# Walking exoskeleton for gait training

**Who needs it**
- Rehabilitation clinics. A therapist uses it to get patients with weak or paralysed legs walking again, with crutches or a walker for balance.
- The product is a worn lower-body exoskeleton: a backpack and two legs with powered hips and knees.

**Wearer and fit**
- Up to 100 kg, in their own shoes
- Hip to knee and knee to ankle 390 to 450 mm each; hip breadth 370 to 430 mm
- Boarded seated: each leg swings at least 40 degrees aside without tools
- Refitted to the next wearer with hand tools only

**Performance**
- Hip and knee: 112 N m peak, 30 N m steady, 200 degrees/s
- Hip from 15 degrees back to 120 flexed; knee from straight to 105
- Ankle yields at least 12 degrees toe up and 8 toe down, and the toe doesn't drop in swing
- One hour's walking at 250 W average, from a 48 V supply; never above the 60 V DC touch limit
- Mass 23 kg with batteries

**Safety**
- A standing wearer's knees must not fold when power fails
- One press within the therapist's reach cuts drive power
- Shin support holds 600 N forwards; the therapist can pull back on the machine with 500 N

**Surroundings**
- Dry indoor rooms
- Passes a 700 mm opening at its widest setting

**Business**
- 100 a year
- Factory cost at most EUR 20,000
- Made by a small precision machine shop. It can't laminate fibre, and there is tooling money for one small mould.

---

**What the legs have to carry**

The wearer's weight goes through his shoe and the footplate into the floor, so the machine doesn't hold up 100 kg. It has to turn his joints, carry itself, and lock its knees when power fails. Three cases size it: 112 N m at a hip or knee, the machine standing on one leg, and a knee held by its brake alone. For the second, I take 26.7 kg, centred 260 mm beside the stance leg at the widest setting: 262 N x 0.26 m = 68 N m of sideways tilt.

**Getting 112 N m into a flat joint**

A strain-wave gear on each joint is the obvious drive. I reckon EUR 1,500 for one with its bearing. Four would take 30% of the factory cost, and the motor would stack outward from the leg. A ball screw pushing a crank is cheaper and flat, but the hip needs 135 degrees. At the ends of that swing the crank keeps cos 67.5 = 0.38 of its lever, and a 35 mm crank would need 8.4 kN.

So the screw pulls ropes round a pulley, where the lever stays at 35 mm. The force is 112 / 0.035 = 3.2 kN everywhere. With a 4 mm lead the ratio is 2 pi x 35 / 4 = 55. A bought frameless motor of 0.75 N m, 2.35 peak, gives 2.35 x 55 x 0.87 = 112 N m at the joint and 36 steady. Its 2,200 rpm gives 240 degrees/s.

A 12 x 4 screw has a static rating of 11 kN. Two angular contact bearings hold it, and a miniature rail keeps the nut's carriage from turning. A doubled 2.5 mm rope leaves the carriage each way, one leg on each side of the screw, so the nut sees no tilting moment. Each leg bears 1.6 kN and breaks at 10. The idlers are 30 mm across at the rope, 12 rope diameters, on needle bearings. One tensioner in the pulley serves both ropes, and a key reaches its M6 screw through the case's mouth.

The pulley turns on two needle bearings whose middles are 24.4 mm apart. The sideways 68 N m puts 2.8 kN on each and the ropes' peak pull up to 1.6 more: 4.4 against a rating of 10.5. One bearing sits in the lid, so two hardened dowels carry its load into the case.

Case and lid are milled from 7075 plate and make a box 36 mm thick. Cans, carriages, shafts, idlers and tensioners are the same in all four drives, which serves the price. The hip's screw stands 16 mm further from its pivot than the knee's. That makes room for a hollow of 40 mm radius in the hip case, where the knee's motor swings in when a short-legged wearer sits.

**When the power goes**

A 55:1 screw drive runs back under load, so each knee screw gets a power-off brake: 4.5 N m x 55 = 247 N m, over twice the peak. The hips have none, which saves mass. They go free, and the wearer leans on his crutches. His trunk can still pitch forward, so a relay must short the hip motors' windings whenever drive power goes; how slowly the hips then yield has to be tested. If a brake slips, the screw sees 247 / 0.035 = 7.1 kN, still inside its rating.

**Getting in, and fitting the next wearer**

A fore-and-aft hinge above the hip drive would spread the legs of someone standing. Seated, the thigh lies parallel to that hinge and only rolls. I put the hinge 88 mm below the hip axis, where it moves with the thigh, and it opens to 45 degrees. A second swivel turns the leg about the thigh. A ball lock pin holds each for walking.

The yoke between them has a 20 mm stub. At 112 N m it sees 112,000 / 785 = 143 MPa, reversed at every step. That is too near aluminium's fatigue strength, so the yoke is 42CrMo4. The 25 mm thigh tube with its 18 mm bore is drawn in 7075 and sees 100 MPa, but the 3 mm fillet under its swivel raises that about 1.6 times, to 160. That is over the fatigue strength of about 150 if the peak comes at every step. The keyway is on the neutral axis fore and aft, but sideways the 68 N m puts 61 MPa there, before its own notch. The tube needs a larger fillet, a thicker wall or steel, and a fatigue sum for both bendings.

Thigh and shank are telescopes with slit collars; a screw in a keyway stops each from turning and ends its travel. The hips slide in a guide, each under a clamp knob.

**An ankle without a motor**

Two more drives would add roughly 2 kg each to a machine that is already heavy. Instead a rocker presses two die springs: 99 N/mm on a 27 mm arm in front and 63 N/mm on 32 mm behind. Together they give 99 x 27² + 63 x 32² = 137 N m a radian, or 2.4 a degree. A hanging foot and plate of about 2.6 kg, 50 mm ahead of the pin, sag half a degree. With the knob fully in and the toe up, the front spring is pressed about 13.7 mm; its long-life limit is 20% of 76, or 15.2. The knob's collar seats on the arm 1.5 mm before that, so nobody can set more.

A carbon footplate would be lighter, but the shop can't laminate. The plate is 7075, 8 mm thick from the ankle block to the ball of the foot and 4 mm elsewhere. At 4 mm throughout, the arch would see up to four times the bending stress.

**Backpack, covers and wiring**

The frame is one milled 6061 tray with 4 mm walls. Its floor takes the servo boards' heat through thermal pads. With the boards here, they don't swing with the legs. A braided trunk runs to each drive, and the knee's loops forward to take up the thigh's adjustment. The sole sensor's lead lies coiled inside the shank telescope.

Braking joints return energy. Above 57 V a 3.9 ohm resistor takes 57² / 3.9 = 830 W.

The one mould goes to the battery shell: thin, handled daily, and one shape for both sides, with 1 degree of draft for a straight pull. Motor covers, grille and controller shells are printed in PA12. Pads and straps are cut flat and sewn or glued. Indoors, close lips are enough, so the screws have no gaiters.

**Putting it together**

Each actuator is built on the bench. The ropes are drawn through the pulley's empty slot before pulley and actuator go into the case; then come the upper idlers, the tensioner and the lid. To change a rope, the same parts lift out again. At the ankle the rear spring goes in first. The rocker is then levered 4 degrees toe down, so that the front one goes in free. The sole's lead is laid in the open shank before the telescope is closed, and the lower leg is bolted to the knee. Wiring, covers and harness follow.

**Check against the brief**

- Speed: met by calculation, 240 degrees/s against 200.
- Torque: not shown. The peak reaches 112 N m only if the assumed efficiency of 0.87 holds, so it has to be measured; if it falls short, the drive needs a stronger motor or a larger pulley. The steady 36 N m leaves out the motor's heat inside its cover, still to be worked out. The nut carriage is heavily loaded, with an estimated 345 MPa at its ears at peak. That is over twice 7075's fatigue strength, so it is 17-4PH steel aged to 1,000 MPa yield, and its life is to be tested.
- Joint ranges: met. Hip -20 to 135, knee 0 to 120, ankle 15 toe up to 10 toe down.
- Toe in swing: met, at half a degree of sag with the ankle knob fully in. Another 1.5 mm in, the foot would hang about 2 degrees toe down, so the knob's collar seats before that, at the price of the firmest settings.
- Wearer of 100 kg: to be tested. With the foot flat, his weight passes straight through plate and tread. On the forefoot alone it bends the plate, to an estimated 93 MPa against a fatigue strength of about 150.
- Own shoes: not shown. The binding ears stand 108 mm apart, and the clinics' largest shoes have to be checked against them.
- Fit: met. Thigh 370 to 475 mm, shank 375 to 475, 353 to 449 between the hip pads.
- Refitting: met, with hex keys and the knobs.
- Boarding: met at 45 degrees. With both lock pins out and a thigh of 390 mm or less, about 20 degrees aside plus 20 of outward turn brings the knee's cable cover against the hip case. Leave the rotation pin in for short legs.
- Width: met, about 600 mm over the leg cables at the widest setting.
- Energy: met, 2 x 48 V x 4 Ah = 384 Wh against 250.
- 60 V limit: to be tested. The resistor cuts in at 57 V, and the overshoot needs measuring.
- Mass: missed. I estimate 26.7 kg, 3.7 over; aluminium carriages would save only 0.4. Will the buyer accept 26.7 kg, since the machine stands on its own footplates?
- Power failure: to be tested. Each knee's brake holds 247 N m, which is wearer and machine, 1,240 N, on one leg at a lever of 0.2 m. The nut carriage then sees 345 x 247 / 112 = 760 MPa at its notches. In 7075 it would yield at about 500; the steel yields at 1,000, but it needs a load test, and a look after any slip.
- Hips when power fails: missed. Without the relay nothing slows them. Its contacts have to be sized for the windings' short-circuit current at full speed, and the servo boards laid out to carry it.
- Stop: to be tested. The key stands 4 mm above its guard and its switch has 3.5 mm of stroke, so a flat palm can press it home. With a guard 3 mm higher, the palm would have to press into the dish. The low guard makes chance presses likelier, and a trial must show how often they come.
- Shin, 600 N: to be tested. The band sees 600 x 67 / 320 = 126 MPa, but the load also twists its clamp with 54 N m and bends the ABS shell.
- Pull of 500 N: to be tested. The handle sees only about 45 MPa in its side bar, but the harness's plastic buckles pass the pull on to the wearer.
- Cost: not costed. The rope drive, the shared drive parts and the printed covers serve it. A priced parts list is due before release, with the shop's hours for 100 a year.

**What could still let a patient fall**

The model that follows doesn't have the hip relay yet. The relay, the thigh tube and every other test and sum left open above hold up its release; the mass waits for the buyer's answer.

design.py (build123d, millimetres) builds the pieces and their assembly, and ends with product, the parts list, where each made piece names the folder of its shop programs. Part 1 of 5:

FILE: design.py
"""Lower-body gait exoskeleton: a backpack and two legs with powered hips and knees."""

import math
from functools import cache

from build123d import *


# Skeleton and stride
HALF_WIDTH, WIDTH_RANGE = 214, (212, 260)  # from the middle to the plane of a leg
THIGH, THIGH_RANGE = 410, (370, 475)
SHANK, SHANK_RANGE = 440, (375, 475)
ANKLE_HEIGHT, ANKLE_RANGE, ANKLE_POSE = 90, (-10, 15), 12  # toe up from upright, where the springs balance
RANGE = {"Hip": (-20, 135), "Knee": (0, 120)}
RATED_TORQUE, PEAK_TORQUE, TOP_SPEED = 36, 112, 240
ABDUCTION, ROTATION = (-2, 45), (-5, 30)
LEAN, SEATED = 13, 80
POSE = {"right": {"Hip": 24, "Knee": 23}, "left": {"Hip": 6, "Knee": 14.7}}
LIMB_KG, LIMB_CENTRE = (10, 4.7, 1.5), 0.43  # the heaviest wearer's thigh, shank and foot, and where their weight acts
HAND = {"right": 1, "left": -1}

# Screws and fits
CLEAR = {2: 2.4, 2.5: 2.9, 3: 3.4, 4: 4.5, 5: 5.5, 6: 6.6}  # ISO 273
PITCH = {2: 0.4, 2.5: 0.45, 3: 0.5, 4: 0.7, 5: 0.8, 6: 1, 8: 1.25, 10: 1.5, 12: 1.75}
CAP_HEAD = {2: 3.8, 2.5: 4.5, 3: 5.5, 4: 7, 5: 8.5, 6: 10}  # ISO 4762
SINK = 2.24  # ISO 10642: the head's diameter over the thread's
RUNNING, PRESSED, BONDED, SEAT_TIGHT = 0.04, 0.03, 0.04, 0.03  # the last: R6, for a drawn cup in light alloy
PIN_BEDDED, PIN_FREE, PIN_DEPTH = 0.02, 0.05, 3  # an h6 pin is bonded in its case, and the lid slips over it

# Straps: each is wound round a bar of its metal plate, and its end is sewn back on itself
STRAP_T, WEB_T, HOOK_T, STITCH = 2.5, 1.5, 3, 0.1
EYE_BAR, EYE_SLOT = 10, 6

# Drive. Origin on the pivot; x toward the ball screw, y up along it, z toward the lid.
CASE_HALF, ROOM_HALF, CASE_EDGE = 18, 14, 2
HEAD_R, CASE_FRONT, HIP_BACK = 51, 100, 118
HIP_HOLLOW, HIP_HOLLOW_R = (12, 97), 40  # the knee's motor swings in here at the shortest thigh
SET_BACK = {"Hip": 16, "Knee": 0}  # screw, rail and motor of the hip stand so much further back, behind the hollow
MOUTH, MOUTH_HALF, MOUTH_LIP = (110, 311), 7.5, 2.5
GUARD_R, HEAD_ROOM_R = 48, 48.6  # the pulley's web is a full disc that shuts the mouth against fingers
LIP_END = (-9.7, 45.5)  # the cutter turns there
ROOM_X = (39, 89)
SCREW_X, SCREW_D, LEAD = 76, 12, 4
NUT_D, NUT_LENGTH, NUT_KEY = 24, 30, (3, 12, 1.5)  # cylindrical nut 1204 and its keyway
PULLEY_R, PULLEY_RIM, PULLEY_HALF, DRUM_BORE = 35, 37, 13, 51
STEM_HALF, STEM_WEB = 13, 7
ROPE_D, ROPE_Z, GROOVE = 2.5, 10, 3
ROPE_SOCKET, SOCKET_SEAT = (6, 10), -6.25  # on each end of a rope, and the wall that it bears on in the carriage
ANCHOR_ANGLE, ANCHOR_HALF, ANCHOR_SLOT, ANCHOR_LIP = 235, 7, (17, 37.5), 3.75  # the tensioner's slot
TENSIONER_R, TENSIONER_SEAT, BIGHT_R = (25, 32.5), 31.5, 4
BIGHT_HALF = ROPE_Z - ROPE_D / 2
IDLER_R, IDLER_RIM, IDLER_HUB, IDLER_BORE, IDLER_ROOM = 15, 16.5, 8.5, 11, 18
IDLER_WEB, IDLER_TOP = STEM_WEB + 0.4, ROOM_HALF - 0.1
AXLE_D, NEEDLE_D, NEEDLE_WIDTH, NEEDLE_AT = 10, 14, 10, 3.7  # HN 1010
IDLER_X = SCREW_X - IDLER_R
LOW_IDLER, TOP_IDLER = {"Hip": -20, "Knee": 46}, {"Hip": 163, "Knee": 207}
RETURN_IDLER = {"Hip": (43, 40), "Knee": (27, 50.5)}
CARRIAGE_HALF, CARRIAGE_Z, CARRIAGE_EAR, CARRIAGE_BACK, CARRIAGE_TOP = 25.5, 12.5, 3, 47, 44
ROPE_LANE = NUT_LENGTH / 2 + CARRIAGE_EAR + GROOVE / 2
RAIL_X, RAIL_LENGTH, RAIL_PITCH, RAIL_HEIGHT = 55.5, 120, 15, 8  # size 7 rail
RAIL_ROOM = RAIL_X - SCREW_X + 4.5
RAIL_BOLTS = (-52.5, -22.5, 22.5, 52.5)
BLOCK_BOLTS = [(x, y) for x in (-6, 6) for y in (-4, 4)]
STOP_D, STOP_SLOT, STOP_R, STOP_ANGLE, OVERRUN = 8, 8.6, 41.5, {"Hip": 337, "Knee": 317}, 1.5  # a pin in a closed slot of the pulley
HIP_WINDOW = (132, 205)  # it lightens the pulley
PIVOT_BEARING, PIVOT_BOSS, PIVOT_SEAT, PIVOT_HOLE = (22, 28, 10), 34, 7.2, 25  # HK 2210
PIVOT_WASHER = (50, 70, 1)
PIVOT_HALF, PIVOT_BORE, PULLEY_BORE = 16.5, 15, 21.94  # the pulley is shrunk on an h5 shaft
MAGNET, MAGNET_HOLDER, MAGNET_TOP = (6, 3), (16, 7), 15.5
CAP_D, CAP_HEIGHT, CAP_BOLT, CAP_TURN, ANGLE_BOARD_D, PLUG_D = 51, 8.5, 22, -45, 37, 36
LID_SCREWS = {"Hip": ((110.5, -24), (111, 34), (110.5, 157), (52, 183), (20, 51)),
              "Knee": ((93.5, 48), (94.5, 110), (94.5, 190), (38, 224), (19.5, 76), (19.5, 166))}
LID_DOWEL_D, LID_DOWEL_LENGTH, LID_DOWEL_PLAY = 5, 10, 0.02  # ISO 8734; they take the load of the lid's pivot bearing
LID_DOWELS = {"Hip": ((26, 54), (101, -35)), "Knee": ((19.5, 85), (19.5, 155))}
LID_DOWEL_FOOT = ROOM_HALF + PIN_DEPTH - LID_DOWEL_LENGTH
SCALLOPS = {"Hip": ((-17, 27, 99), (119, 151, 97)), "Knee": ((54, 104, 97), (116, 184, 97))}
MOTOR_AT = {kind: y + IDLER_ROOM for kind, y in TOP_IDLER.items()}
SPINE_X, SPINE_FOOT, SOCKET = (-17, 15), 54, (63, 188)
SIGHT_HOLES = [(-8, y) for y in range(80, 180, 20)]  # they show how far the thigh tube stands in
GUIDE_X, GUIDE_Y, GUIDE_SCREWS = 32, (95, 160), ((19.5, 105), (19.5, 145))

# Motor. Origin under the can's tang, z up the ball screw; all inside the cover
CAN_D, CAN_FLOOR, CAN_TOP = 56, 24, 66
TANG_HALF, TANG_HEIGHT, TANG_BOLT = 22, 16, 17
THRUST_BEARING, THRUST_AT = (10, 26, 8), (2, 10)  # 7000 B, back to back
RETAINER_D, RETAINER_AT, RETAINER_NOSE, RETAINER_BORE = 28, 18, 1.5, 20  # M28 x 1
STATOR_D, STATOR_BORE, STATOR_AT, STACK, WINDING = 50, 35, 29, 25, 4
ROTOR_D, ROTOR_BORE, ROTOR_AT = 33.8, 26, 27
HUB_TOP, HUB_SCREW, PINS_AT, PIN_PITCH = 54, 40, 20.8, 3.2  # the phases end in an MR30 socket
END_CAP, END_CAP_BORE, END_CAP_SCREW, END_CAP_ANGLES = (59, 68), 20, 62.5, (90, 210, 330)
BRAKE_D, BRAKE_HEIGHT, BRAKE_BORE, BRAKE_FLAT, BRAKE_BOLT, BRAKE_ANGLES = 55, 28, 8, 3.25, 22, (30, 150, 270)
BRAKE_SOCKET = 16
ENCODER_D, ENCODER_HEIGHT, ENCODER_BOLTS = 22, 8, ((-14, 0), (14, 0))
ENCODER_AT = {"Hip": END_CAP[1], "Knee": END_CAP[1] + BRAKE_HEIGHT}
THREAD_LENGTH = {"Hip": 176, "Knee": 154}

# Motor cover, along the ball screw from the motor's origin
COVER_TOP, COVER_HALF, COVER_WALL, COVER_DOME = {"Hip": 90, "Knee": 116}, 33, 2.3, 22
COVER_NOSE = ((-66, 13), (-48, 22), (-30, 28.5), (-12, 32), (6, COVER_HALF))  # place, half width
SADDLE, SADDLE_Y = (44, 108), (-70, -2)
COVER_SCREWS = ((50, -63), (62, -63))
VENTS, NOSE_VENTS, BRAKE_VENTS = range(6, 60, 10), range(-42, -10, 9), (78, 85)
SNOUT_Z, SNOUT_D, SNOUT_BORE = 23, 17, 12

# Cables
TRUNK_D, LEAD_D, CLIP_WALL = 8, 3, 1
TRUNK_CLIP, BRANCH_AT = {"Hip": (92, 74, 180), "Knee": (81, 119, 210)}, -80  # x, y, turn; below the motor
LEAD_CLIP = {"Hip": (66, 52, 335), "Knee": (52, 89, 0)}  # x, y, turn
HIP_CLIPS_IN, HIP_CLIP_OUT = ((62, 90, 350), (18, 47, 270)), (0, 42, 210)  # they lead the knee's cable round the hollow
BUS_PINS, MOTOR_PINS, BRAKE_PINS = "+48V +48V STANDBY ENABLE GND GND CANH CANL", "V W U", "COIL BRAKE"
ENCODER_PINS, ANGLE_PINS, SOLE_PINS = "+5V GND DATA_A DATA_B", "+5V GND ANGLE HEEL TOE", "+5V HEEL_IN TOE_IN"
COMPUTER_PINS, REMOTE_PINS = "+5V GND CANH CANL ENABLE VOLTS AMPS", "+5V GND TX RX LOOP"

# Thigh. Origin on the hip axis; x forward, y inward, z up.
TONGUE_TOP, LOCK_Z, ABDUCTION_Z = -60, -70, -88
TONGUE_FILLET = 5  # from the hip pulley's web into its tongue
HINGE_D, HINGE_BUSH, LOCK_D, SWIVEL_LOCK_D = 10, 12, 6, 5
YOKE_HALF, YOKE_GAP, YOKE_FLOOR, YOKE_FOOT = 20, 13.1, 11, -110
EAR_MIDDLE = (YOKE_HALF + YOKE_GAP) / 2
STUB_D, STUB_FILLET, STUB_BUSH, STUB_END, STUB_WASHER = 20, 2, (22, 10), 10, 1.5
SWIVEL, SWIVEL_D, SWIVEL_FLAT = (-151, -111), 45, 17.5
SWIVEL_WEB, SWIVEL_LOCK, SWIVEL_STOP, SWIVEL_PIN = (-150, -147), -129, 15.5, 5
THIGH_TUBE, THIGH_BORE, THIGH_FILLET, THIGH_TUBE_END = 25, 18, 3, -306
COLLAR_HEIGHT, COLLAR_HALF, COLLAR_SCREW, COLLAR_BOLTS = 30, 19, -23, ((19, -9), (19, 9))
KEY_D, KEY_DEPTH = 3.5, 2
CUFF_Z, CUFF_RISE, CUFF_TILT, CUFF_OFFSET = -132, 16, 20, 30
WEDGE_HALF, WEDGE_BOLT, WEDGE_FLOOR = (18, 19), 11, 4
CUFF_BOLTS = [(z, s * WEDGE_BOLT) for z in (-12.5, 12.5) for s in (-1, 1)]
CUFF_WIDTH, CUFF_R, CUFF_WRAP, CUFF_SIDE, CUFF_FRONT, CUFF_T, CUFF_PAD = 64, 85, 28, 40, 24, 5, 5
CUFF_STRAP, CUFF_BEND, CUFF_COVER = 50, (70.5, 92, 36), 4  # the strap turns there, over the front of the thigh
CUFF_LEAF, CUFF_ROOT = (40, 64, 3), (56, 42)

# Shank. Origin on the knee axis, or on the ankle axis for the lower tube.
SHANK_TOP, SHANK_END, SHANK_D, SHANK_TAPER, SHANK_NECK = -54, -290, 30, (-140, -240), 26
FORK_FLOOR, STEM_END, FORK_BOLTS = -108, -97, (-66, -88)
SHANK_TUBE, SHANK_BORE_TOP, SHANK_BORE_TIP, LOWER_TUBE = 20, -120, -116.4, (22, 230)
LEAD_HOLE, LEAD_EXIT, LEAD_BUSH = 5, 28, 8  # the sole's lead runs inside the tubes, and leaves below the bending
SHANK_COLLAR_D, SHANK_COLLAR_HALF, SHANK_KEY = 34, 14, -7
TICKS = range(70, 175, 5)
SHIN_Y, SHIN_R, SHIN_Z, SHIN_HEIGHT, SHIN_T, SHIN_SIDE, SHIN_PAD = 90, 60, -108, 136, 3, 16, 8
BAND_Z, BAND_HUB, BAND_HEIGHT, BAND_T, BAND_BOLTS, BAND_SCREW = -117, 40, 30, 8, (-45, -22), -19.5
BAND_TIP, BAND_SUNK = 15, 0.2  # the shell's screws lie beside the shin bone, their heads below its surface
SHIN_STRAPS, SHIN_STRAP_WIDTH, SHIN_LAP, BAND_RIB = (-72, -154), 38, 75, (2, 4)

# Ankle. Origin on its axis; x forward, y up, z outward.
BLOCK_X, BLOCK_TOE, BLOCK_HALF, BLOCK_ROOM, BLOCK_FLOOR = (-63, 55), 60, 17, 13, -68
ROOF_END, ROOF_HOLE = -22, 12.5  # the rear spring's screw goes in through the roof
ROOF_TOP, ROOF_COVER_T, ROOF_SCREWS = 17, 1, ((-51, 9), (-40, 9))
BLOCK_SCREWS = ((-56, -68), (-54, -32), (0, -69), (52, -55), (50.5, -28))
BLOCK_DOWELS = ((-55, -51), (51, -42))
FOOT_BOLTS, FOOT_THREAD = [(x, z) for x in (-15, 10, 51.5) for z in (-9, 6)], 14
ANKLE_BUSH, BUSH_FLANGE = (12, 14, 9), (20, 1)
BUSH_SEAT = BLOCK_ROOM - BUSH_FLANGE[1] - 0.1
ROCKER_HALF, ROCKER_HUB, ROCKER_TAIL, ROCKER_NECK = 12.5, 14, (-51, -5, 2), 58  # the tail's tip: x, y, radius
ROCKER_EYE = 12  # the radius round its bushes, which the front spring passes
FRONT_ARM, REAR_ARM, SPRING_D, SPRING_BORE = 27, 32, 25, 12.5  # ISO 10243
SPRING_FREE, SPRING_PRELOAD = {"Front": 76, "Rear": 64}, {"Front": 6.5, "Rear": 9}  # upright, with the knob fully in
SPRING_X = {"Front": FRONT_ARM, "Rear": -REAR_ARM}
POST_D, POST_LENGTH, POST_HEAD = 12, 17, (14, 2)
BALL_R, CAP_DROP = 3.5, 5  # each spring's cap swivels on a screw's ball point
BALL_Y = {word: BLOCK_FLOOR + free - SPRING_PRELOAD[word] + CAP_DROP for word, free in SPRING_FREE.items()}
TAIL_Y, ARM_Y, ARM_END = (-7, 6), (10, 23), 41.5  # the rocker's front arm is cranked up, over the longer spring
ADJUSTER, KNOB_TRAVEL = (12, 30), (-1.5, 0)  # its thread and length, and how far it is screwed in
KNOB_D, KNOB_AT, KNOB_HEIGHT = 24, ARM_Y[1] + KNOB_TRAVEL[1], 14
KNOB_COLLAR = (16, 3)  # it seats on the arm beside the neck's fillet, and so limits the preload

# Foot. Origin on the plate's underside below the ankle; x forward, y inward, z up.
TREAD_T, PLATE_T, PAD_T, INSOLE_T = 4, 4, 3, 6  # the insole stands 2 above all metal, so that the shoe loads the sensors
ARCH_T, ARCH_COVE = 8, 3  # the plate is left thick from the ankle block to the ball of the foot
SPACER_D, SPACER_T = 13, 2.5  # the bolts clamp on spacers, and squeeze the pad by a sixth
FOOT_MID, FOOT_HALF, BALL_X, TOE_SPRING, TOE_R = 78, 54, 105, 10, 70
BLOCK_FOOT = TREAD_T + ARCH_T + SPACER_T - ANKLE_HEIGHT
EAR_X, EAR_T, EAR_FOOT, EAR_WIDTH, EAR_PIVOT = 82, 4, 22, 42, 18
EAR_HOLES, HEEL_HOLES = ((10, -13), (10, 0), (10, 13)), ((8, -11), (8, 11))
HEEL_X, HEEL_HEIGHT, HEEL_NOTCH = -48, 48, (12, 26)
INSTEP_LEAN, INSTEP_RISE, INSTEP_R, INSTEP_WIDTH, INSTEP_T, INSTEP_PAD = 20, 60, 42, 22, 2, 5
RATCHET_BASE, LADDER_TAIL, LADDER_TOOTH = 3, 44, (4, 1.5)  # the teeth's pitch and height
INSTEP_CROWN, LADDER_RISE = FOOT_HALF + EAR_T - INSTEP_R, INSTEP_RISE + INSTEP_T + RATCHET_BASE
SENSOR_PLUG, HEEL_CLIP = (-73, 4), -30
SENSOR_D, HEEL_ZONE, TOE_ZONE, SENSOR_LANE = 44, -22, (123, 146), 102.5

# Torso. Origin level with the hips' axis and behind it; x to the wearer's right, y up, z backward.
HIP_AHEAD, SLIDE_FRONT, RISER_FLOOR = 40, 106, 8  # the axis lies 95 ahead of the sacral pad
FRAME_HALF, FRAME_Y, FRAME_Z, FRAME_WALL, FRAME_FLOOR = 80, (32, 500), (70, 124), 4, 72
PELVIS_HALF, PELVIS_Y, PELVIS_Z, PELVIS_CAP = 125, (36, 134), 99, 6
STEP_FILLET = 4  # where the frame's walls step down to the pelvis guide's seat
STEP_Y = PELVIS_Y[1] + STEP_FILLET
SLIDE_Y, SLIDE_T, SLIDE_END = (50, 120), 14, 4
SLIDE_MID, SLIDE_BACK = sum(SLIDE_Y) / 2, SLIDE_FRONT + SLIDE_T
RISER = SLIDE_FRONT + HIP_AHEAD - HIP_BACK
SLIDE_BOLTS = [(y, z) for y in (60, 110) for z in (-10, 6)]  # on the hip case
SLIDE_DOWELS = ((76, -2), (94, -2))
PELVIS_BOLTS = {x: [(s * x, y) for s in (-1, 1) for y in (43, 127)] for x in (73, 116)}
WIDTH_KNOB, WIDTH_STOP, WIDTH_GROOVE = 96, 76, 4.5
PANEL_FOOT, PANEL_T = 136, 3
PANEL_SCREWS = [(x, y) for x in (-73, 73) for y in (170, 372)]
GRILLE_HALF, GRILLE_Y, GRILLE_RIM, GRILLE_T = 64, (150, 260), 11, 3
GRILLE_SCREWS = [(s * x, y) for s in (-1, 1) for x, y in ((22, 255), (59, 250), (59, 160))]
POSTS, POST_HEIGHT = [(x, y) for x in (-73, 73) for y in (274, 470)], 31
HANDLE_Z, HANDLE_T, HANDLE_EDGE = FRAME_Z[1] + PANEL_T + POST_HEIGHT, 14, 5
HOOD_HALF, HOOD_Y, HOOD_HEIGHT = 62, (320, 494), 22
HATCH = (17, 24, 2, (40, 406))
HOOD_SCREWS = [(x, y) for x in (-45, 45) for y in (385, 440)]
BOARD_Z, BOARD_T, BOARD_HOLE = 77, 1.6, 3.2
BOARDS = {"Servo board": (62, 82), "Power board": (128, 70), "Computer board": (110, 62)}
SERVO_AT = {"Hip": (34, 187), "Knee": (34, 276)}
POWER_AT, COMPUTER_AT, BOARD_INSET = (0, 362), (0, 440), 4
BOSS_HALF, BOSS_SHARED = 3.5, 21
MOTOR_PEGS = ((-8, -35.3), (8, -35.3))  # of the servo board's Mega-Fit header
THERMAL_PAD, BRIDGE_Y = (44, 14), -10
OUTLETS = (14, -14, 38, -38)  # on the power board, one for each servo board
CABLE_EXIT = {"Hip": (84, 86), "Knee": (149, 108), "Battery": (190, 104)}  # y, z in the frame's side
BATTERY_X, BATTERY_Y, BATTERY_Z, BATTERY_HALF, BATTERY_WALL = (80.5, 150), (205, 500), 104, 31, 2
PACK_X, PACK_SIDE, PACK_DEPTH, PACK_PLUG = 119, 55.5, 58, (8.6, 16.6)
BATTERY_SEAM, BATTERY_EDGE, BATTERY_HEEL, DRAFT = 89, 4, (9, 16), 1
SOCKET_FLANGE, BLADE_PITCH, BLADE_HEIGHT = (13, 21, 2), 6, 8
TEE_Y, TEE_SCREWS, CATCH_Y, TEE_LEAD = (215, 464), (232, 330, 420), 442, (3, 10)  # the last: a lead-in, wide and long
GRIP_Y = (330, 375)
SHELF_SCREWS = ((196, -15), (196, 15))
SWITCH_AT, LEAD_IN, LEAD_PLUG = (40, 104), (-54, 308), (26, 13)
DUMP_AT, DUMP_BOLTS, DUMP_FOOT, DUMP_TAGS = (-25, 106), ((-19.85, -10.7), (19.85, 10.7)), 2.6, (36, 8)  # HS50 case
BACK_HALF, BACK_T, BACK_RAIL, LINING_T = 133, 3, (62, 84), 3
BACK_SCREWS = [(x, y) for x in (-73, 73) for y in (43, 127, 170, 274, 470)]
BACK_SCREWS += [(s * x, 495) for s in (-1, 1) for x in (55, 71)]  # right under the shoulder straps' eyes
BACK_LEDGE = 13  # they go into a ledge under the frame's top wall, so deep
BACK_MIDDLE, PAD_FRONT = FRAME_Z[0] - BACK_T / 2, FRAME_Z[0] - BACK_T - HOOK_T - LINING_T
LINING_TAPES = [(x, y) for x in (-73, 73) for y in (55, 190, 390)]
PADS = {"Bolster": (76, 150, 15), "Lumbar pad": (42, 150, 10), "Sacral pad": (110, 60, 6)}
PAD_PLACES = {"Bolster": ((76, 360), (-76, 360)), "Lumbar pad": ((43, 145), (0, 145), (-43, 145)), "Sacral pad": ((0, 30),)}
FLAP_X, FLAP_Y, FLAP_WIDTH, FLAP_T, FLAP_R, FLAP_START, FLAP_SIDE = 136, 175, 180, 4, 95, 45, 90
SEAM, FLAP_HEM, FLAP_HEM_END, FLAP_SEAMS = (0.8, 0.25), 7, 75, (36, 68)  # stitch lines are drawn as grooves
WAIST_WIDTH, WAIST_X, WAIST_Y = 38, 91, (112, 178)
SHOULDER_AT, SHOULDER_SPLAY, SHOULDER_DROP, SHOULDER_WEB, SHOULDER_PAD, SHOULDER_WIDTH = (64, 510), 8, 300, 25, 8, 58
SHOULDER_ARCS = ((14, 53, 50), (-6, 125, 70), (-51, 120, 75))  # up and forward from the upper eye, and radius
CHEST_WIDTH, CHEST_AT = 20, -28
BUCKLES, BUCKLE_BAR = {"Waist buckle": (WAIST_WIDTH, 30), "Chest buckle": (CHEST_WIDTH, 24), "Ladder lock": (SHOULDER_WEB, 16)}, 8
HIP_PAD_D, HIP_PAD_T = 88, 6

# Hand controller. Origin in the middle of its back.
REMOTE_Y, REMOTE_SPLIT, REMOTE_HEIGHT, REMOTE_WALL = 470, 10, 26, 2.5
REMOTE_SCREWS = [(x, y) for x in (-90, 82) for y in (-18, 18)]
DOCK_MAGNET, DOCK_MAGNETS = (10, 3), ((-45, 0), (-15, 0), (15, 0), (45, 0))
DISPLAY_X, DISPLAY, WINDOW = -25, (106, 36), (99, 30)
KEYS = {"Arrow key": ((58, 13), (58, -13)), "Menu key": ((44, -14),), "Side key": ((44, 0), (72, 0)),
        "Enter key": ((58, 0),), "Stop key": ((93, 0),)}
KEY_CAP, KEY_PLAY, KEY_FLANGE, KEY_PROUD, SWITCH_HEIGHT, REMOTE_LEAD = 9.5, 0.25, 0.9, 1.5, 5, (-116, 17.5)
REMOTE_CORD, GLAND_BOSS, GLAND_THREAD, GLAND_BOOT = 4.3, 14.5, 8, range(14, 38, 5)
STOP_GUARD, STOP_PROUD, STOP_CAP = 1.5, 5.5, 5.5  # the stop key stands 4 above its guard, so the flat of a hand gives it its whole stroke
STOP_SWITCH, PLUNGER_D = (9.8, 9.2, 10.5, 17.5), 3.5  # C&K PVA2 H1: its body, and its height over the plunger
DOCK_PEGS, DOCK_PEG = ((-59, 0), (59, 0)), (6, 5)

ALONG_X, ALONG_Y = Plane.YZ, Plane.ZX  # sketches on them take (y, z) and (z, x)


# ---------------------------------------------------------------- sketches and features

def sin(angle):
    return math.sin(math.radians(angle))


def cos(angle):
    return math.cos(math.radians(angle))


def polar(radius, angle, about=(0, 0)):
    return about[0] + radius * cos(angle), about[1] + radius * sin(angle)


def heading(a, b):
    """Direction of the tangent from circle a to circle b, each (x, y, r); r < 0 turns right."""
    dx, dy = b[0] - a[0], b[1] - a[1]
    return math.degrees(math.atan2(dy, dx) + math.asin((a[2] - b[2]) / math.hypot(dx, dy)))


def touch(circle, direction):
    return polar(circle[2], direction - 90, circle)


def wrap(*circles):
    """Outline of tangents and arcs, anticlockwise round circles (x, y, r); r < 0 is hollow."""
    after = circles[1:] + circles[:1]
    ways = [heading(a, b) for a, b in zip(circles, after)]
    with BuildSketch() as sketch:
        with BuildLine():
            for k, (a, b) in enumerate(zip(circles, after)):
                turn = (ways[k] - ways[k - 1]) % math.copysign(360, a[2])
                if a[2]:
                    CenterArc(a[:2], abs(a[2]), ways[k - 1] - math.copysign(90, a[2]), turn)
                Line(touch(a, ways[k]), touch(b, ways[k]))
        make_face()
    return sketch.sketch


def rect(x0, x1, y0, y1, radius=0):
    with BuildSketch() as sketch:
        with Locations(((x0 + x1) / 2, (y0 + y1) / 2)):
            Rectangle(x1 - x0, y1 - y0)
        if radius:
            fillet(sketch.vertices(), radius)
    return sketch.sketch


def oblong(width, height, radius=0, at=(0, 0)):
    return rect(at[0] - width / 2, at[0] + width / 2, at[1] - height / 2, at[1] + height / 2, radius)


def discs(d, places=((0, 0),)):
    with BuildSketch() as sketch:
        with Locations(*places):
            Circle(d / 2)
    return sketch.sketch


def slot(width, a, b):
    return wrap((*a, width / 2), (*b, width / 2))


def arc_slot(width, radius, start, end):
    with BuildSketch() as sketch:
        with BuildLine(mode=Mode.PRIVATE) as middle:
            CenterArc((0, 0), radius, start, end - start)
        SlotArc(middle.edge(), width)
    return sketch.sketch


def polygon(*points):
    return wrap(*((x, y, 0) for x, y in points))


def pad(sketch, low, high, on=Plane.XY, mode=Mode.ADD):
    """Extrudes a sketch between two heights, in the part that is being built."""
    extrude(on.offset(low) * sketch, amount=high - low, dir=on.z_dir, mode=mode)


def cut(sketch, low, high, on=Plane.XY):
    pad(sketch, low, high, on, Mode.SUBTRACT)


def keep(sketch, low, high, on=Plane.XY):
    pad(sketch, low, high, on, Mode.INTERSECT)


def spin(profile, mode=Mode.ADD):
    """Revolves a profile about z: corners (radius, z), or arcs about (radius, z, r) as in wrap."""
    revolve(Plane.XZ * wrap(*((*corner, 0)[:3] for corner in profile)), Axis.Z, mode=mode)


def countersink(size, places, face, depth, on=Plane.XY):
    """Holes for ISO 10642 screws from a face; a negative depth enters from below."""
    flip = Rot(180 * (depth < 0), 0, 0)
    with Locations(*(on.location * Pos(*place, face) * flip for place in places)):
        CounterSinkHole(CLEAR[size] / 2, SINK * size / 2, abs(depth), 90)


def pin_seats(d, places, face, play=0):
    """Holes with a shoulder, in a wall that begins at z = face: a pin between two such walls can't walk out."""
    way = math.copysign(1, face)
    cut(discs(d + play, places), face, face + way * PIN_DEPTH)
    cut(discs(d - 2, places), face, face + 2 * way * PIN_DEPTH)


def handed(part, side):
    """Pieces are drawn for the right side; the left one is their mirror image."""
    return part if side == "right" else mirror(part, Plane.YZ)


def developed(path, thickness):
    """Flat length of a strip along (straight, angle, inner radius), ..."""
    return sum(run + math.radians(abs(angle)) * (radius + thickness / 2) for run, angle, radius in path)


def folded(flat, thickness, path=()):
    """A flat blank bent across x, from x = 0 on, along (straight, angle, inner radius), ..."""
    far, x, place = 2000, 0, Location()
    start = -far
    with BuildPart() as strip:
        for run, angle, radius in path:
            x += run
            pad(flat & rect(start, x, -far, far), 0, thickness, Plane(place))
            start = x + developed([(0, angle, radius)], thickness)
            span = (flat & rect(x, start, -far, far)).bounding_box()
            centre = thickness + radius if angle > 0 else -radius
            section = place * (ALONG_X.offset(x) * rect(span.min.Y, span.max.Y, 0, thickness))
            revolve(section, Axis((x, 0, centre), (0, -angle, 0)).located(place), abs(angle))
            place, x = place * Pos(x, 0, centre) * Rot(0, -angle, 0) * Pos(-start, 0, -centre), start
        pad(flat & rect(start, far, -far, far), 0, thickness, Plane(place))
    return strip.part


def laid(thickness, arrives, circles, leaves):
    """The course of a strap round circles (x, z, inner radius; < 0 turns right), each end a (direction, straight).
    Gives its path, its last straight and the place of its start."""
    middles = [(x, z, r + math.copysign(thickness / 2, r)) for x, z, r in circles]
    ways = [arrives[0], *(heading(a, b) for a, b in zip(middles, middles[1:])), leaves[0]]
    runs = [arrives[1], *(math.dist(touch(a, way), touch(b, way)) for a, b, way in zip(middles, middles[1:], ways[1:]))]
    path = [(run, (after - before) % math.copysign(360, r), abs(r))
            for run, before, after, (_, _, r) in zip(runs, ways, ways[1:], circles)]
    x, z = polar(-arrives[1], arrives[0], touch(middles[0], arrives[0]))
    return path, leaves[1], Pos(x, 0, z) * Rot(0, -arrives[0], 0) * Pos(0, 0, -thickness / 2)


# ---------------------------------------------------------------- standard parts

def hexagon(across):
    return polygon(*(polar(across / 2 / cos(30), a) for a in range(0, 360, 60)))


def make_screw(standard, d, length):
    r, tip = d / 2, 0.12 * d
    head = {"ISO4762": lambda w: [(r, 0), (w, 0), (w, 0.9 * d), (0.9 * w, d)],
            "ISO7380": lambda w: [(r, 0), (0.95 * d, 0), (0.87 * d, 0.22 * d), (0.4 * d, 0.55 * d)],
            "TAPPING": lambda w: [(r, 0), (0.95 * d, 0), (0.95 * d, 0.5 * d), (0.6 * d, 0.8 * d)],
            "ISO10642": lambda w: [(r, r - SINK * r), (SINK * r, 0)],
            "ISO4026": lambda w: [(r, 0)]}[standard](CAP_HEAD.get(d, 0) / 2)
    top = head[-1][1]
    with BuildPart() as screw:
        spin([(0, -length), (r - tip, -length), (r, tip - length), *head, (0, top)])
        cut(hexagon(0.6 * d), top - 0.4 * d, top)
    return screw.part


def make_nut(d, across, height):
    with BuildPart() as nut:
        pad(hexagon(across) - discs(d), 0, height)
    return nut.part


def make_dowel(d, length, lead_in=0.1):  # ISO 2338
    r, tip = d / 2, lead_in * d
    with BuildPart() as dowel:
        spin([(0, 0), (r - tip, 0), (r, tip), (r, length - tip), (r - tip, length), (0, length)])
    return dowel.part


def make_ring(bore, outside, width):
    with BuildPart() as ring:
        pad(discs(outside) - discs(bore), 0, width)
    return ring.part


def make_inner_ring(bore, outside, width):
    return make_ring(bore, bore + 0.32 * (outside - bore), width)


def make_outer_ring(bore, outside, width):
    return make_ring(bore + 0.32 * (outside - bore) + 0.6, outside, width)


def make_magnet(d, height):
    with BuildPart() as magnet:
        pad(discs(d), 0, height)
        chamfer(magnet.edges().filter_by(GeomType.CIRCLE), 0.15)
    return magnet.part


def make_lock_nut():  # ISO 10511 M4
    with BuildPart() as nut:
        add(make_nut(4, 7, 3.2))
        spin([(2, 3.2), (3.3, 3.2), (3.3, 4.5), (2.8, 5), (2, 5)])
    return nut.part


def make_key_screw():  # ISO 4028 M5 x 8; z from the tip of its dog point
    r = (KEY_D - RUNNING) / 2
    with BuildPart() as key:
        spin([(0, 0), (r, 0), (r, 2.5), (2.5, 3), (2.5, 7.6), (2.1, 8), (0, 8)])
        cut(hexagon(2.5), 5, 8)
    return key.part


def clip_screw(d):
    """Thread of a P-clip's screw, and its distance from the cable."""
    return (4, d / 2 + 7.5) if d > 5 else (3, d / 2 + 5.5)


def clip_hole(d, x, y, turn):
    size, reach = clip_screw(d)
    return discs(size, [polar(reach, turn, (x, y))])


def make_clip(d):
    size, reach = clip_screw(d)
    eye = [(d / 2 + CLIP_WALL, 0)]
    with BuildPart() as clip:
        pad(discs(d + 2 * CLIP_WALL, eye), -size - 1, size + 1, ALONG_Y)
        pad(rect(0, reach + size + 1, -size - 1, size + 1), 0, 2 * CLIP_WALL)
        cut(discs(d, eye), -size - 1, size + 1, ALONG_Y)
        cut(discs(CLEAR[size], [(reach, 0)]), 0, 2 * CLIP_WALL)
    return clip.part


def make_grommet(bore, hole, panel):
    r, barb, lip = hole / 2, hole / 2 + 0.5, hole / 2 + 1
    with BuildPart() as grommet:
        spin([(bore / 2, -2), (r - 0.5, -2), (barb, 0), (r, 0), (r, panel), (lip, panel),
              (lip, panel + 2), (bore / 2, panel + 2)])
    return grommet.part


def make_tape(width, path, end):  # hook tape and loop tape are drawn shut, as one
    return folded(*strap_blank(width, HOOK_T, path, end, 2))


# ---------------------------------------------------------------- hip and knee drives

def set_back(kind, places):
    return [(x + SET_BACK[kind], y) for x, y in places]


def idlers(kind):
    return *set_back(kind, ((IDLER_X, LOW_IDLER[kind]), (IDLER_X, TOP_IDLER[kind]))), RETURN_IDLER[kind]


def rail_middle(kind):
    return (LOW_IDLER[kind] + TOP_IDLER[kind]) / 2


def rail_bolts(kind):
    return set_back(kind, ((RAIL_X, rail_middle(kind) + y) for y in RAIL_BOLTS))


def tang_bolts(kind):
    return set_back(kind, ((SCREW_X + s * TANG_BOLT, MOTOR_AT[kind] + TANG_HEIGHT / 2) for s in (-1, 1)))


def cover_screws(kind):
    return set_back(kind, ((x, MOTOR_AT[kind] + y) for x, y in COVER_SCREWS))


def stop_pin(kind):
    return polar(STOP_R, STOP_ANGLE[kind])


def case_outline(kind, inset=0):
    top, back, front = MOTOR_AT[kind] + TANG_HEIGHT, CASE_FRONT + SET_BACK[kind], SADDLE[0] + SET_BACK[kind]
    crown = (back - 3, top - 3, 3), (front + 3, top - 3, 3)
    circles = {"Hip": ((0, 0, HEAD_R), (38, -61, -20), (HIP_BACK - 22, -24, 22), (HIP_BACK - 8, 124, 8), (back + 8, 140, -8),
                       *crown, (front - 3, top - 16, 12), (front - 3, 142, 12), (*HIP_HOLLOW, -HIP_HOLLOW_R)),
               "Knee": ((0, 0, HEAD_R), (83, 11, -18), (CASE_FRONT - 18, 54, 18), *crown, (44, top - 18, 12),
                        (26, SOCKET[1] + 6, -6), (SPINE_X[0] + 3, SOCKET[1] - 3, 3), (SPINE_X[0] - 7, 43, -7),
                        (0, 0, 40), (-42, 21, -6), (-44, 5, 7))}[kind]
    return wrap(*((x, y, r - inset) for x, y, r in circles))


def mouth_outline(gap=0):
    """The sector in which the stem swings; gap: degrees off each end."""
    first, last = MOUTH[0] + gap, MOUTH[1] - gap
    return polygon((0, 0), *(polar(2 * HEAD_R, first + (last - first) * k / 6) for k in range(7)))


def mouth_lip(kind, gap):
    """On case and lid: it closes the mouth down to the pulley's disc, in front of the ropes."""
    inside = case_outline(kind, MOUTH_LIP) if kind == "Knee" else discs(2 * (HEAD_R - MOUTH_LIP)) + rect(0, SCREW_X, -PULLEY_RIM - 1, 0)
    return (case_outline(kind) - inside) & mouth_outline(gap)


def spine_outline(gap=0):
    return rect(-60, SPINE_X[1] + gap, SPINE_FOOT - gap, 260, 6)


@cache
def case_skin(kind):
    """The outside of case and lid together, with the holes that run through both."""
    with BuildPart() as skin:
        pad(case_outline(kind), -CASE_HALF, CASE_HALF)
        fillet(skin.edges().filter_by(Plane.XY), CASE_EDGE)
        cut(discs(PIVOT_HOLE), -CASE_HALF, CASE_HALF)
        cut(discs(3, cover_screws(kind)), -CASE_HALF, CASE_HALF)
    return skin.part


def screw_room(kind):
    with BuildSketch() as room:
        add(rect(*ROOM_X, LOW_IDLER[kind] - 8, TOP_IDLER[kind] + 2, 7))
        add(rect(IDLER_X, ROOM_X[1], TOP_IDLER[kind] - 10, MOTOR_AT[kind] + 1))
        add(rect(SCREW_X - TANG_HALF - 0.2, CASE_FRONT + 9, MOTOR_AT[kind] - 0.2, MOTOR_AT[kind] + 30))
        add(rect(SCREW_X - TANG_HALF - 0.2, SCREW_X, TOP_IDLER[kind], MOTOR_AT[kind]))
        for y0, y1, x in SCALLOPS[kind]:
            add(rect(SCREW_X, x, y0, y1, 6.5))
    return room.sketch


def case_room(kind):
    low, top, back = idlers(kind)
    with BuildSketch() as room:
        add(discs(2 * HEAD_ROOM_R))
        add(mouth_outline())
        add(wrap((0, 0, PULLEY_RIM + (2 if kind == "Knee" else 1)), (*low, IDLER_ROOM)))
        add(discs(2 * IDLER_ROOM, (top, back)) + slot(20, back, low))
        add(Pos(SET_BACK[kind], 0) * screw_room(kind))
        add(rect(24, SCREW_X, back[1], SOCKET[1] - 16, 7) if kind == "Knee" else rect(0, SCREW_X, 0, back[1]))
    return room.sketch


def bearing_boss(way):
    pad(discs(PIVOT_BOSS) - discs(PIVOT_HOLE), way * PIVOT_SEAT, way * ROOM_HALF)
    pad(discs(PIVOT_WASHER[0] - 0.2) - discs(PIVOT_HOLE), way * (PULLEY_HALF - 0.5), way * ROOM_HALF)
    cut(discs(PIVOT_BEARING[1] - SEAT_TIGHT), way * PIVOT_SEAT, way * (PIVOT_SEAT + PIVOT_BEARING[2]))

@cache
def case_body(kind):
    with BuildPart() as case:
        add(case_skin(kind))
        lid_seat = oblong(600, 600)
        cut(lid_seat - spine_outline() if kind == "Knee" else lid_seat, ROOM_HALF, CASE_HALF)
        cut(case_room(kind), -ROOM_HALF, CASE_HALF)
        pad(mouth_lip(kind, -4), -ROOM_HALF, -MOUTH_HALF)
        bearing_boss(-1)
        pin_seats(AXLE_D, idlers(kind), -ROOM_HALF, PIN_BEDDED)
        pin_seats(STOP_D, [stop_pin(kind)], -ROOM_HALF, PIN_BEDDED)
        cut(discs(3, LID_SCREWS[kind]), ROOM_HALF - 9, ROOM_HALF)
        cut(discs(LID_DOWEL_D, LID_DOWELS[kind]), LID_DOWEL_FOOT, ROOM_HALF)
        cut(discs(2, rail_bolts(kind)), -CASE_HALF, -ROOM_HALF)
        countersink(5, tang_bolts(kind), -CASE_HALF, ROOM_HALF - CASE_HALF)
        if kind == "Knee":
            cut(discs(10, [LIP_END]), -ROOM_HALF, CASE_HALF)
            cut(discs(3, GUIDE_SCREWS), ROOM_HALF - 9, ROOM_HALF)
            cut(discs(THIGH_TUBE), *SOCKET, ALONG_Y)
            cut(discs(4.2, SIGHT_HOLES), -CASE_HALF, CASE_HALF)
            cut(discs(4, [(y, x) for x, y in COLLAR_BOLTS]), SOCKET[1] - 14, SOCKET[1], ALONG_Y)
        else:
            cut(clip_hole(TRUNK_D, *HIP_CLIP_OUT), -CASE_HALF, -ROOM_HALF)
            cut(discs(6, (*SLIDE_BOLTS, *SLIDE_DOWELS)), ROOM_X[1] + SET_BACK[kind], HIP_BACK, ALONG_X)
    return case.part


def make_case(kind, side):
    return handed(case_body(kind), side)


@cache
def lid_body(kind):
    with BuildPart() as lid:
        add(case_skin(kind))
        cut(oblong(600, 600), -CASE_HALF, ROOM_HALF)
        notch = SCREW_X + SET_BACK[kind], MOTOR_AT[kind] + TANG_HEIGHT
        cut(oblong(16, 20, 4.5, notch), ROOM_HALF, CASE_HALF)  # for the motor's plug
        pad(mouth_lip(kind, 0.3), MOUTH_HALF, ROOM_HALF)
        bearing_boss(1)
        pin_seats(AXLE_D, idlers(kind), ROOM_HALF, PIN_FREE)
        pin_seats(STOP_D, [stop_pin(kind)], ROOM_HALF, PIN_FREE)
        cut(discs(LID_DOWEL_D + LID_DOWEL_PLAY, LID_DOWELS[kind]), ROOM_HALF, ROOM_HALF + PIN_DEPTH + 0.2)
        if kind == "Knee":
            cut(spine_outline(0.1), ROOM_HALF, CASE_HALF)
            cut(discs(CLEAR[3], GUIDE_SCREWS), ROOM_HALF, CASE_HALF)
        else:
            for clip in HIP_CLIPS_IN:
                cut(clip_hole(TRUNK_D, *clip), ROOM_HALF, CASE_HALF)
        countersink(3, LID_SCREWS[kind], CASE_HALF, CASE_HALF - ROOM_HALF)
        countersink(5, tang_bolts(kind), CASE_HALF, CASE_HALF - ROOM_HALF)
        cut(discs(2.5, [polar(s * CAP_BOLT, CAP_TURN) for s in (-1, 1)]), PIVOT_SEAT, CASE_HALF)
        cut(clip_hole(TRUNK_D, *TRUNK_CLIP[kind]), ROOM_HALF, CASE_HALF)
        cut(clip_hole(LEAD_D, *LEAD_CLIP[kind]), ROOM_HALF, CASE_HALF)
    return lid.part


def make_lid(kind, side):
    return handed(lid_body(kind), side)


def tongue_outline():
    """Across the hip pulley's end (y, z): its corners meet the yoke's floor at the ends of abduction."""
    def corner(angle, along):
        return (ABDUCTION_Z - YOKE_FLOOR * cos(angle) + along * sin(angle),
                -YOKE_FLOOR * sin(angle) - along * cos(angle), 0)
    return wrap((60, PULLEY_HALF, 0), (ABDUCTION_Z - YOKE_FLOOR + 2, PULLEY_HALF, 0), corner(ABDUCTION[0], -11),
                (ABDUCTION_Z, 0, YOKE_FLOOR - 0.4), corner(ABDUCTION[1], 6.5),
                (ABDUCTION_Z - 1.5, -PULLEY_HALF, 0), (60, -PULLEY_HALF, 0))


def anchor_slot(roof):
    return Rot(0, 0, ANCHOR_ANGLE) * rect(ANCHOR_SLOT[0], roof, -ANCHOR_HALF, ANCHOR_HALF, 3.2)


def anchor_lips():
    """Where the ropes leave the drum and turn into the slot, its corners are rounded."""
    root = PULLEY_R - ROPE_D / 2 - ANCHOR_LIP
    beside = math.degrees(math.asin((ANCHOR_HALF + ANCHOR_LIP) / root))
    half = [(DRUM_BORE / 2 - 2, ANCHOR_HALF, 0), (*polar(root, beside), -ANCHOR_LIP),
            (*polar(PULLEY_RIM + 0.3, beside + 1), 3.2), (*polar(HEAD_ROOM_R, beside + 4), 0)]
    return Rot(0, 0, ANCHOR_ANGLE) * wrap(*((x, -y, r) for x, y, r in half), *reversed(half))


@cache
def pulley_body(kind):
    end = STEM_END if kind == "Knee" else ABDUCTION_Z - YOKE_FLOOR
    (least, most), root = RANGE[kind], -GUARD_R - 1.3
    with BuildPart() as pulley:
        pad(wrap((STEM_HALF, end, 0), (STEM_HALF + 4, root, -4), (0, 0, GUARD_R), (-STEM_HALF - 4, root, -4), (-STEM_HALF, end, 0)),
            -STEM_WEB, STEM_WEB)
        cut(arc_slot(STOP_SLOT, STOP_R, STOP_ANGLE[kind] + least - OVERRUN, STOP_ANGLE[kind] + most + OVERRUN), -STEM_WEB, STEM_WEB)
        if kind == "Hip":
            cut(arc_slot(STOP_SLOT, STOP_R, *HIP_WINDOW), -STEM_WEB, STEM_WEB)
        cut(anchor_slot(ANCHOR_SLOT[1]), -STEM_WEB, STEM_WEB)
        pad(Rot(0, 0, ANCHOR_ANGLE) * (discs(2 * PULLEY_RIM) - discs(DRUM_BORE)) - anchor_slot(GUARD_R), -PULLEY_HALF, PULLEY_HALF)
        cut(discs(PULLEY_BORE), -PULLEY_HALF, PULLEY_HALF)
        for s in (-1, 1):
            cut(discs(2 * PULLEY_RIM + 2) - discs(2 * PULLEY_R - ROPE_D), s * ROPE_Z - GROOVE / 2, s * ROPE_Z + GROOVE / 2)
            cut(anchor_lips(), s * (ROPE_Z - GROOVE / 2), s * PULLEY_HALF)
        cut(discs(6), TENSIONER_SEAT, HEAD_R, radial(ANCHOR_ANGLE))
        if kind == "Knee":
            cut(discs(6.1, [(0, y) for y in FORK_BOLTS]), -STEM_WEB, STEM_WEB)
        else:
            pad(rect(-STEM_HALF, STEM_HALF, end, TONGUE_TOP), -PULLEY_HALF, PULLEY_HALF)
            shoulders = pulley.edges().filter_by(Axis.X).filter_by_position(Axis.Y, TONGUE_TOP - 1, TONGUE_TOP + 1)
            fillet(shoulders.filter_by_position(Axis.Z, -STEM_WEB - 1, STEM_WEB + 1), TONGUE_FILLET)
            keep(tongue_outline(), -HEAD_R, HEAD_R, ALONG_X)
            cut(discs(HINGE_BUSH, [(ABDUCTION_Z, 0)]) + discs(LOCK_D, [(LOCK_Z, 0)]), -STEM_HALF, STEM_HALF, ALONG_X)
    return pulley.part


def make_knee_pulley():
    return pulley_body("Knee")


def make_hip_pulley(side):
    return handed(pulley_body("Hip"), side)


def make_rope_tensioner():
    """The middle of each rope lies round its nose; a set screw in the pulley's rim pushes it toward the hub."""
    nose, corner = TENSIONER_R[0] + BIGHT_R, BIGHT_HALF - BIGHT_R
    with BuildPart() as block:
        pad(wrap((-corner, nose, BIGHT_R), (corner, nose, BIGHT_R), (BIGHT_HALF, TENSIONER_R[1], 0), (-BIGHT_HALF, TENSIONER_R[1], 0)),
            0.05 - ANCHOR_HALF, ANCHOR_HALF - 0.05, ALONG_Y)
        cut(discs(6.5), TENSIONER_SEAT, TENSIONER_R[1], ALONG_X)
    return block.part


def make_rope_socket():
    with BuildPart() as socket:
        add(make_dowel(*ROPE_SOCKET, 0.07))
        cut(discs(ROPE_D), 0, ROPE_SOCKET[1])
    return socket.part


def make_pivot_shaft(stock=0):
    """The needles run on it. stock: what is left on its radius for grinding."""
    r, seat, floor = PIVOT_BEARING[0] / 2 + stock, MAGNET_HOLDER[0] / 2, MAGNET_TOP - MAGNET_HOLDER[1]
    end, lead = PIVOT_BEARING[0] / 2 - 0.5, PIVOT_HALF - 1 - 2 * stock
    with BuildPart() as shaft:
        spin([(PIVOT_BORE / 2, -PIVOT_HALF), (end, -PIVOT_HALF), (r, -lead), (r, lead), (end, PIVOT_HALF),
              (seat, PIVOT_HALF), (seat, floor), (PIVOT_BORE / 2, floor)])
    return shaft.part


def make_magnet_holder():  # it keeps the angle magnet away from the steel shaft
    r, height, seat = (MAGNET_HOLDER[0] - BONDED) / 2, MAGNET_HOLDER[1], MAGNET[0] / 2 + 0.05
    with BuildPart() as holder:
        spin([(0, 0), (r - 0.5, 0), (r, 0.5), (r, height), (seat, height), (seat, height - MAGNET[1]), (0, height - MAGNET[1])])
    return holder.part


def make_idler():  # one for each leg of a rope; two stand hub to hub on an axle
    foot, web, seat, half = ROOM_HALF - IDLER_TOP, IDLER_WEB, (NEEDLE_D - SEAT_TIGHT) / 2, GROOVE / 2
    with BuildPart() as idler:
        spin([(IDLER_BORE / 2, foot), (IDLER_HUB, foot), (IDLER_HUB, web), (IDLER_RIM, web), (IDLER_RIM, ROPE_Z - half),
              (IDLER_R - ROPE_D / 2 + half, ROPE_Z, -half), (IDLER_RIM, ROPE_Z + half), (IDLER_RIM, IDLER_TOP - 0.8),
              (IDLER_RIM - 0.8, IDLER_TOP), (seat + 0.3, IDLER_TOP), (seat, IDLER_TOP - 0.5), (seat, NEEDLE_AT), (IDLER_BORE / 2, NEEDLE_AT)])
    return idler.part


def make_carriage():
    """At each corner a rope turns round a horn, and its socket lies in a pocket behind it."""
    back, seat, end = CARRIAGE_BACK - SCREW_X, RAIL_HEIGHT - ROOM_HALF, NUT_LENGTH / 2
    ear, corner = end + CARRIAGE_EAR, rect(-NUT_D / 2 - 0.8, 9, end - 6, end, 2.6)
    d, length = ROPE_SOCKET
    beside_horn = rect(SOCKET_SEAT - 2, 9, ear, CARRIAGE_HALF) - rect(back, -ROPE_D / 2, ear + GROOVE, 40, BIGHT_R)
    pocket = oblong(length + 1, d + 1, 1.55, (SOCKET_SEAT - (length + 1) / 2, ROPE_LANE))
    with BuildPart() as carriage:
        pad(rect(back, 5, -CARRIAGE_HALF, CARRIAGE_HALF, 2), -CARRIAGE_Z, CARRIAGE_Z)
        cut(rect(-NUT_D / 2 - BONDED, 9, -end, end, 4) + corner + corner.mirror(Plane.XZ), -ROOM_HALF, ROOM_HALF)
        cut(rect(back - 1, 9, -end, end) + rect(back - 1, RAIL_ROOM, -CARRIAGE_HALF, CARRIAGE_HALF), -ROOM_HALF, seat)
        cut(rect(back - 1, 9, -7, 7), seat + 16, ROOM_HALF)
        cut(discs(CLEAR[2], [(RAIL_X - SCREW_X + x, y) for x, y in BLOCK_BOLTS]), seat, ROOM_HALF)
        cut(discs(NUT_KEY[0]), back, 0, ALONG_X)
        cut(slot(SCREW_D + 1, (0, 0), (0, 12)), -CARRIAGE_HALF, CARRIAGE_HALF, ALONG_Y)
        for s in (-1, 1):
            cut(pocket + pocket.mirror(Plane.XZ), s * (ROPE_Z - d / 2), s * ROOM_HALF)
            cut(beside_horn + beside_horn.mirror(Plane.XZ), s * BIGHT_HALF, s * ROOM_HALF)
    return carriage.part


def make_rail():
    holes = [(0, (k - 3.5) * RAIL_PITCH) for k in range(8)]
    with BuildPart() as rail:
        pad(oblong(7, RAIL_LENGTH), 0, 4.8)
        cut(oblong(9, RAIL_LENGTH) - oblong(5.6, RAIL_LENGTH), 2.6, 3.8)
        cut(discs(CLEAR[2], holes), 0, 4.8)
        cut(discs(4.2, holes), 2.5, 4.8)
    return rail.part


def make_rail_block():
    with BuildPart() as block:
        pad(oblong(17, 22.5), 1.5, RAIL_HEIGHT)
        cut(oblong(7.1, 23), 0, 4.85)
        pad(oblong(9, 22.5) - oblong(5.7, 23), 2.65, 3.75)
        cut(discs(2, BLOCK_BOLTS), RAIL_HEIGHT - 2.5, RAIL_HEIGHT)
    return block.part


def make_ball_screw(kind):
    foot, top, r = THRUST_AT[0] - THREAD_LENGTH[kind], ENCODER_AT[kind] + ENCODER_HEIGHT - 2, SCREW_D / 2
    seat, journal, neck = THRUST_BEARING[0] / 2, BRAKE_BORE / 2, ENCODER_AT[kind] - 1
    with BuildPart() as screw:
        spin([(0, foot), (r - 0.6, foot), (r, foot + 0.6), (r, THRUST_AT[0]), (seat, THRUST_AT[0]), (seat, HUB_TOP + 7),
              (journal, HUB_TOP + 7), (journal, neck), (3, neck), (3, top - 0.5), (2.5, top), (0, top)])
        cut(rect(-5, 5, 4.5, 6), HUB_SCREW - 4, HUB_SCREW + 4)
        if kind == "Knee":
            cut(rect(-5, 5, BRAKE_FLAT, 6), END_CAP[1] + 2.2, top)
    return screw.part


def make_ball_nut():
    width, length, depth = NUT_KEY
    with BuildPart() as nut:
        pad(discs(NUT_D), -NUT_LENGTH / 2, NUT_LENGTH / 2, ALONG_Y)
        chamfer(nut.edges().filter_by(GeomType.CIRCLE), 1.5)
        cut(discs(SCREW_D), -NUT_LENGTH, NUT_LENGTH, ALONG_Y)
        cut(slot(width, *((s * (length - width) / 2, 0) for s in (-1, 1))), -NUT_D / 2, depth - NUT_D / 2, ALONG_X)
    return nut.part


def motor_can_blank():
    r, seat, lip = CAN_D / 2, THRUST_BEARING[1] / 2, THRUST_BEARING[1] / 2 - 1.5
    with BuildPart() as can:
        spin([(lip, 0), (r, 0), (r, CAN_TOP), (STATOR_D / 2 + 0.5, CAN_TOP), (STATOR_D / 2, CAN_TOP - 0.5),
              (STATOR_D / 2, STATOR_AT), (STATOR_D / 2 - 1, STATOR_AT), (STATOR_D / 2 - 1, CAN_FLOOR),
              (RETAINER_D / 2, CAN_FLOOR), (RETAINER_D / 2, RETAINER_AT - 0.5), (seat, RETAINER_AT - 0.5),
              (seat, THRUST_AT[0]), (lip, THRUST_AT[0])])
    return can.part


def radial(angle):
    """A plane whose normal points outward at that angle round z; sketches take (across, z)."""
    return Plane(Rot(0, 0, angle) * ALONG_X.location)


def stator_pins():
    return [(k * PIN_PITCH, -PINS_AT) for k in (-1, 0, 1)]


def make_motor_can():
    with BuildPart() as can:
        add(motor_can_blank())
        cut(discs(CAN_D + 2) - oblong(2 * TANG_HALF, 2 * ROOM_HALF), 0, TANG_HEIGHT)
        cut(slot(5.8, *stator_pins()[::2]), TANG_HEIGHT, CAN_FLOOR)
        cut(discs(5, [(TANG_HEIGHT / 2, s * TANG_BOLT) for s in (-1, 1)]), -ROOM_HALF, ROOM_HALF, ALONG_Y)
        cut(discs(6.5, [(0, HUB_SCREW)]), 0, CAN_D, radial(90))  # lets the key reach the hub's set screw
        for angle in END_CAP_ANGLES:
            cut(discs(CLEAR[3], [(0, END_CAP_SCREW)]), 0, CAN_D, radial(angle))
    return can.part


def make_bearing_retainer():
    nose, r = THRUST_BEARING[1] / 2 - 0.1, RETAINER_D / 2
    with BuildPart() as ring:
        spin([(RETAINER_BORE / 2, RETAINER_AT), (nose, RETAINER_AT), (r, RETAINER_AT + RETAINER_NOSE),
              (r, CAN_FLOOR - 0.6), (r - 0.6, CAN_FLOOR), (RETAINER_BORE / 2, CAN_FLOOR)])
        cut(oblong(3, RETAINER_D + 2), CAN_FLOOR - 1.5, CAN_FLOOR)  # for the key
    return ring.part


def rotor_hub_blank():
    bore, r = THRUST_BEARING[0] / 2, (ROTOR_BORE - BONDED) / 2
    with BuildPart() as hub:
        spin([(bore, RETAINER_AT), (7.25, RETAINER_AT), (7.25, ROTOR_AT - 2), (14.5, ROTOR_AT - 2), (14.5, ROTOR_AT),
              (r, ROTOR_AT), (r, HUB_TOP - 0.5), (r - 0.5, HUB_TOP), (bore, HUB_TOP)])
    return hub.part
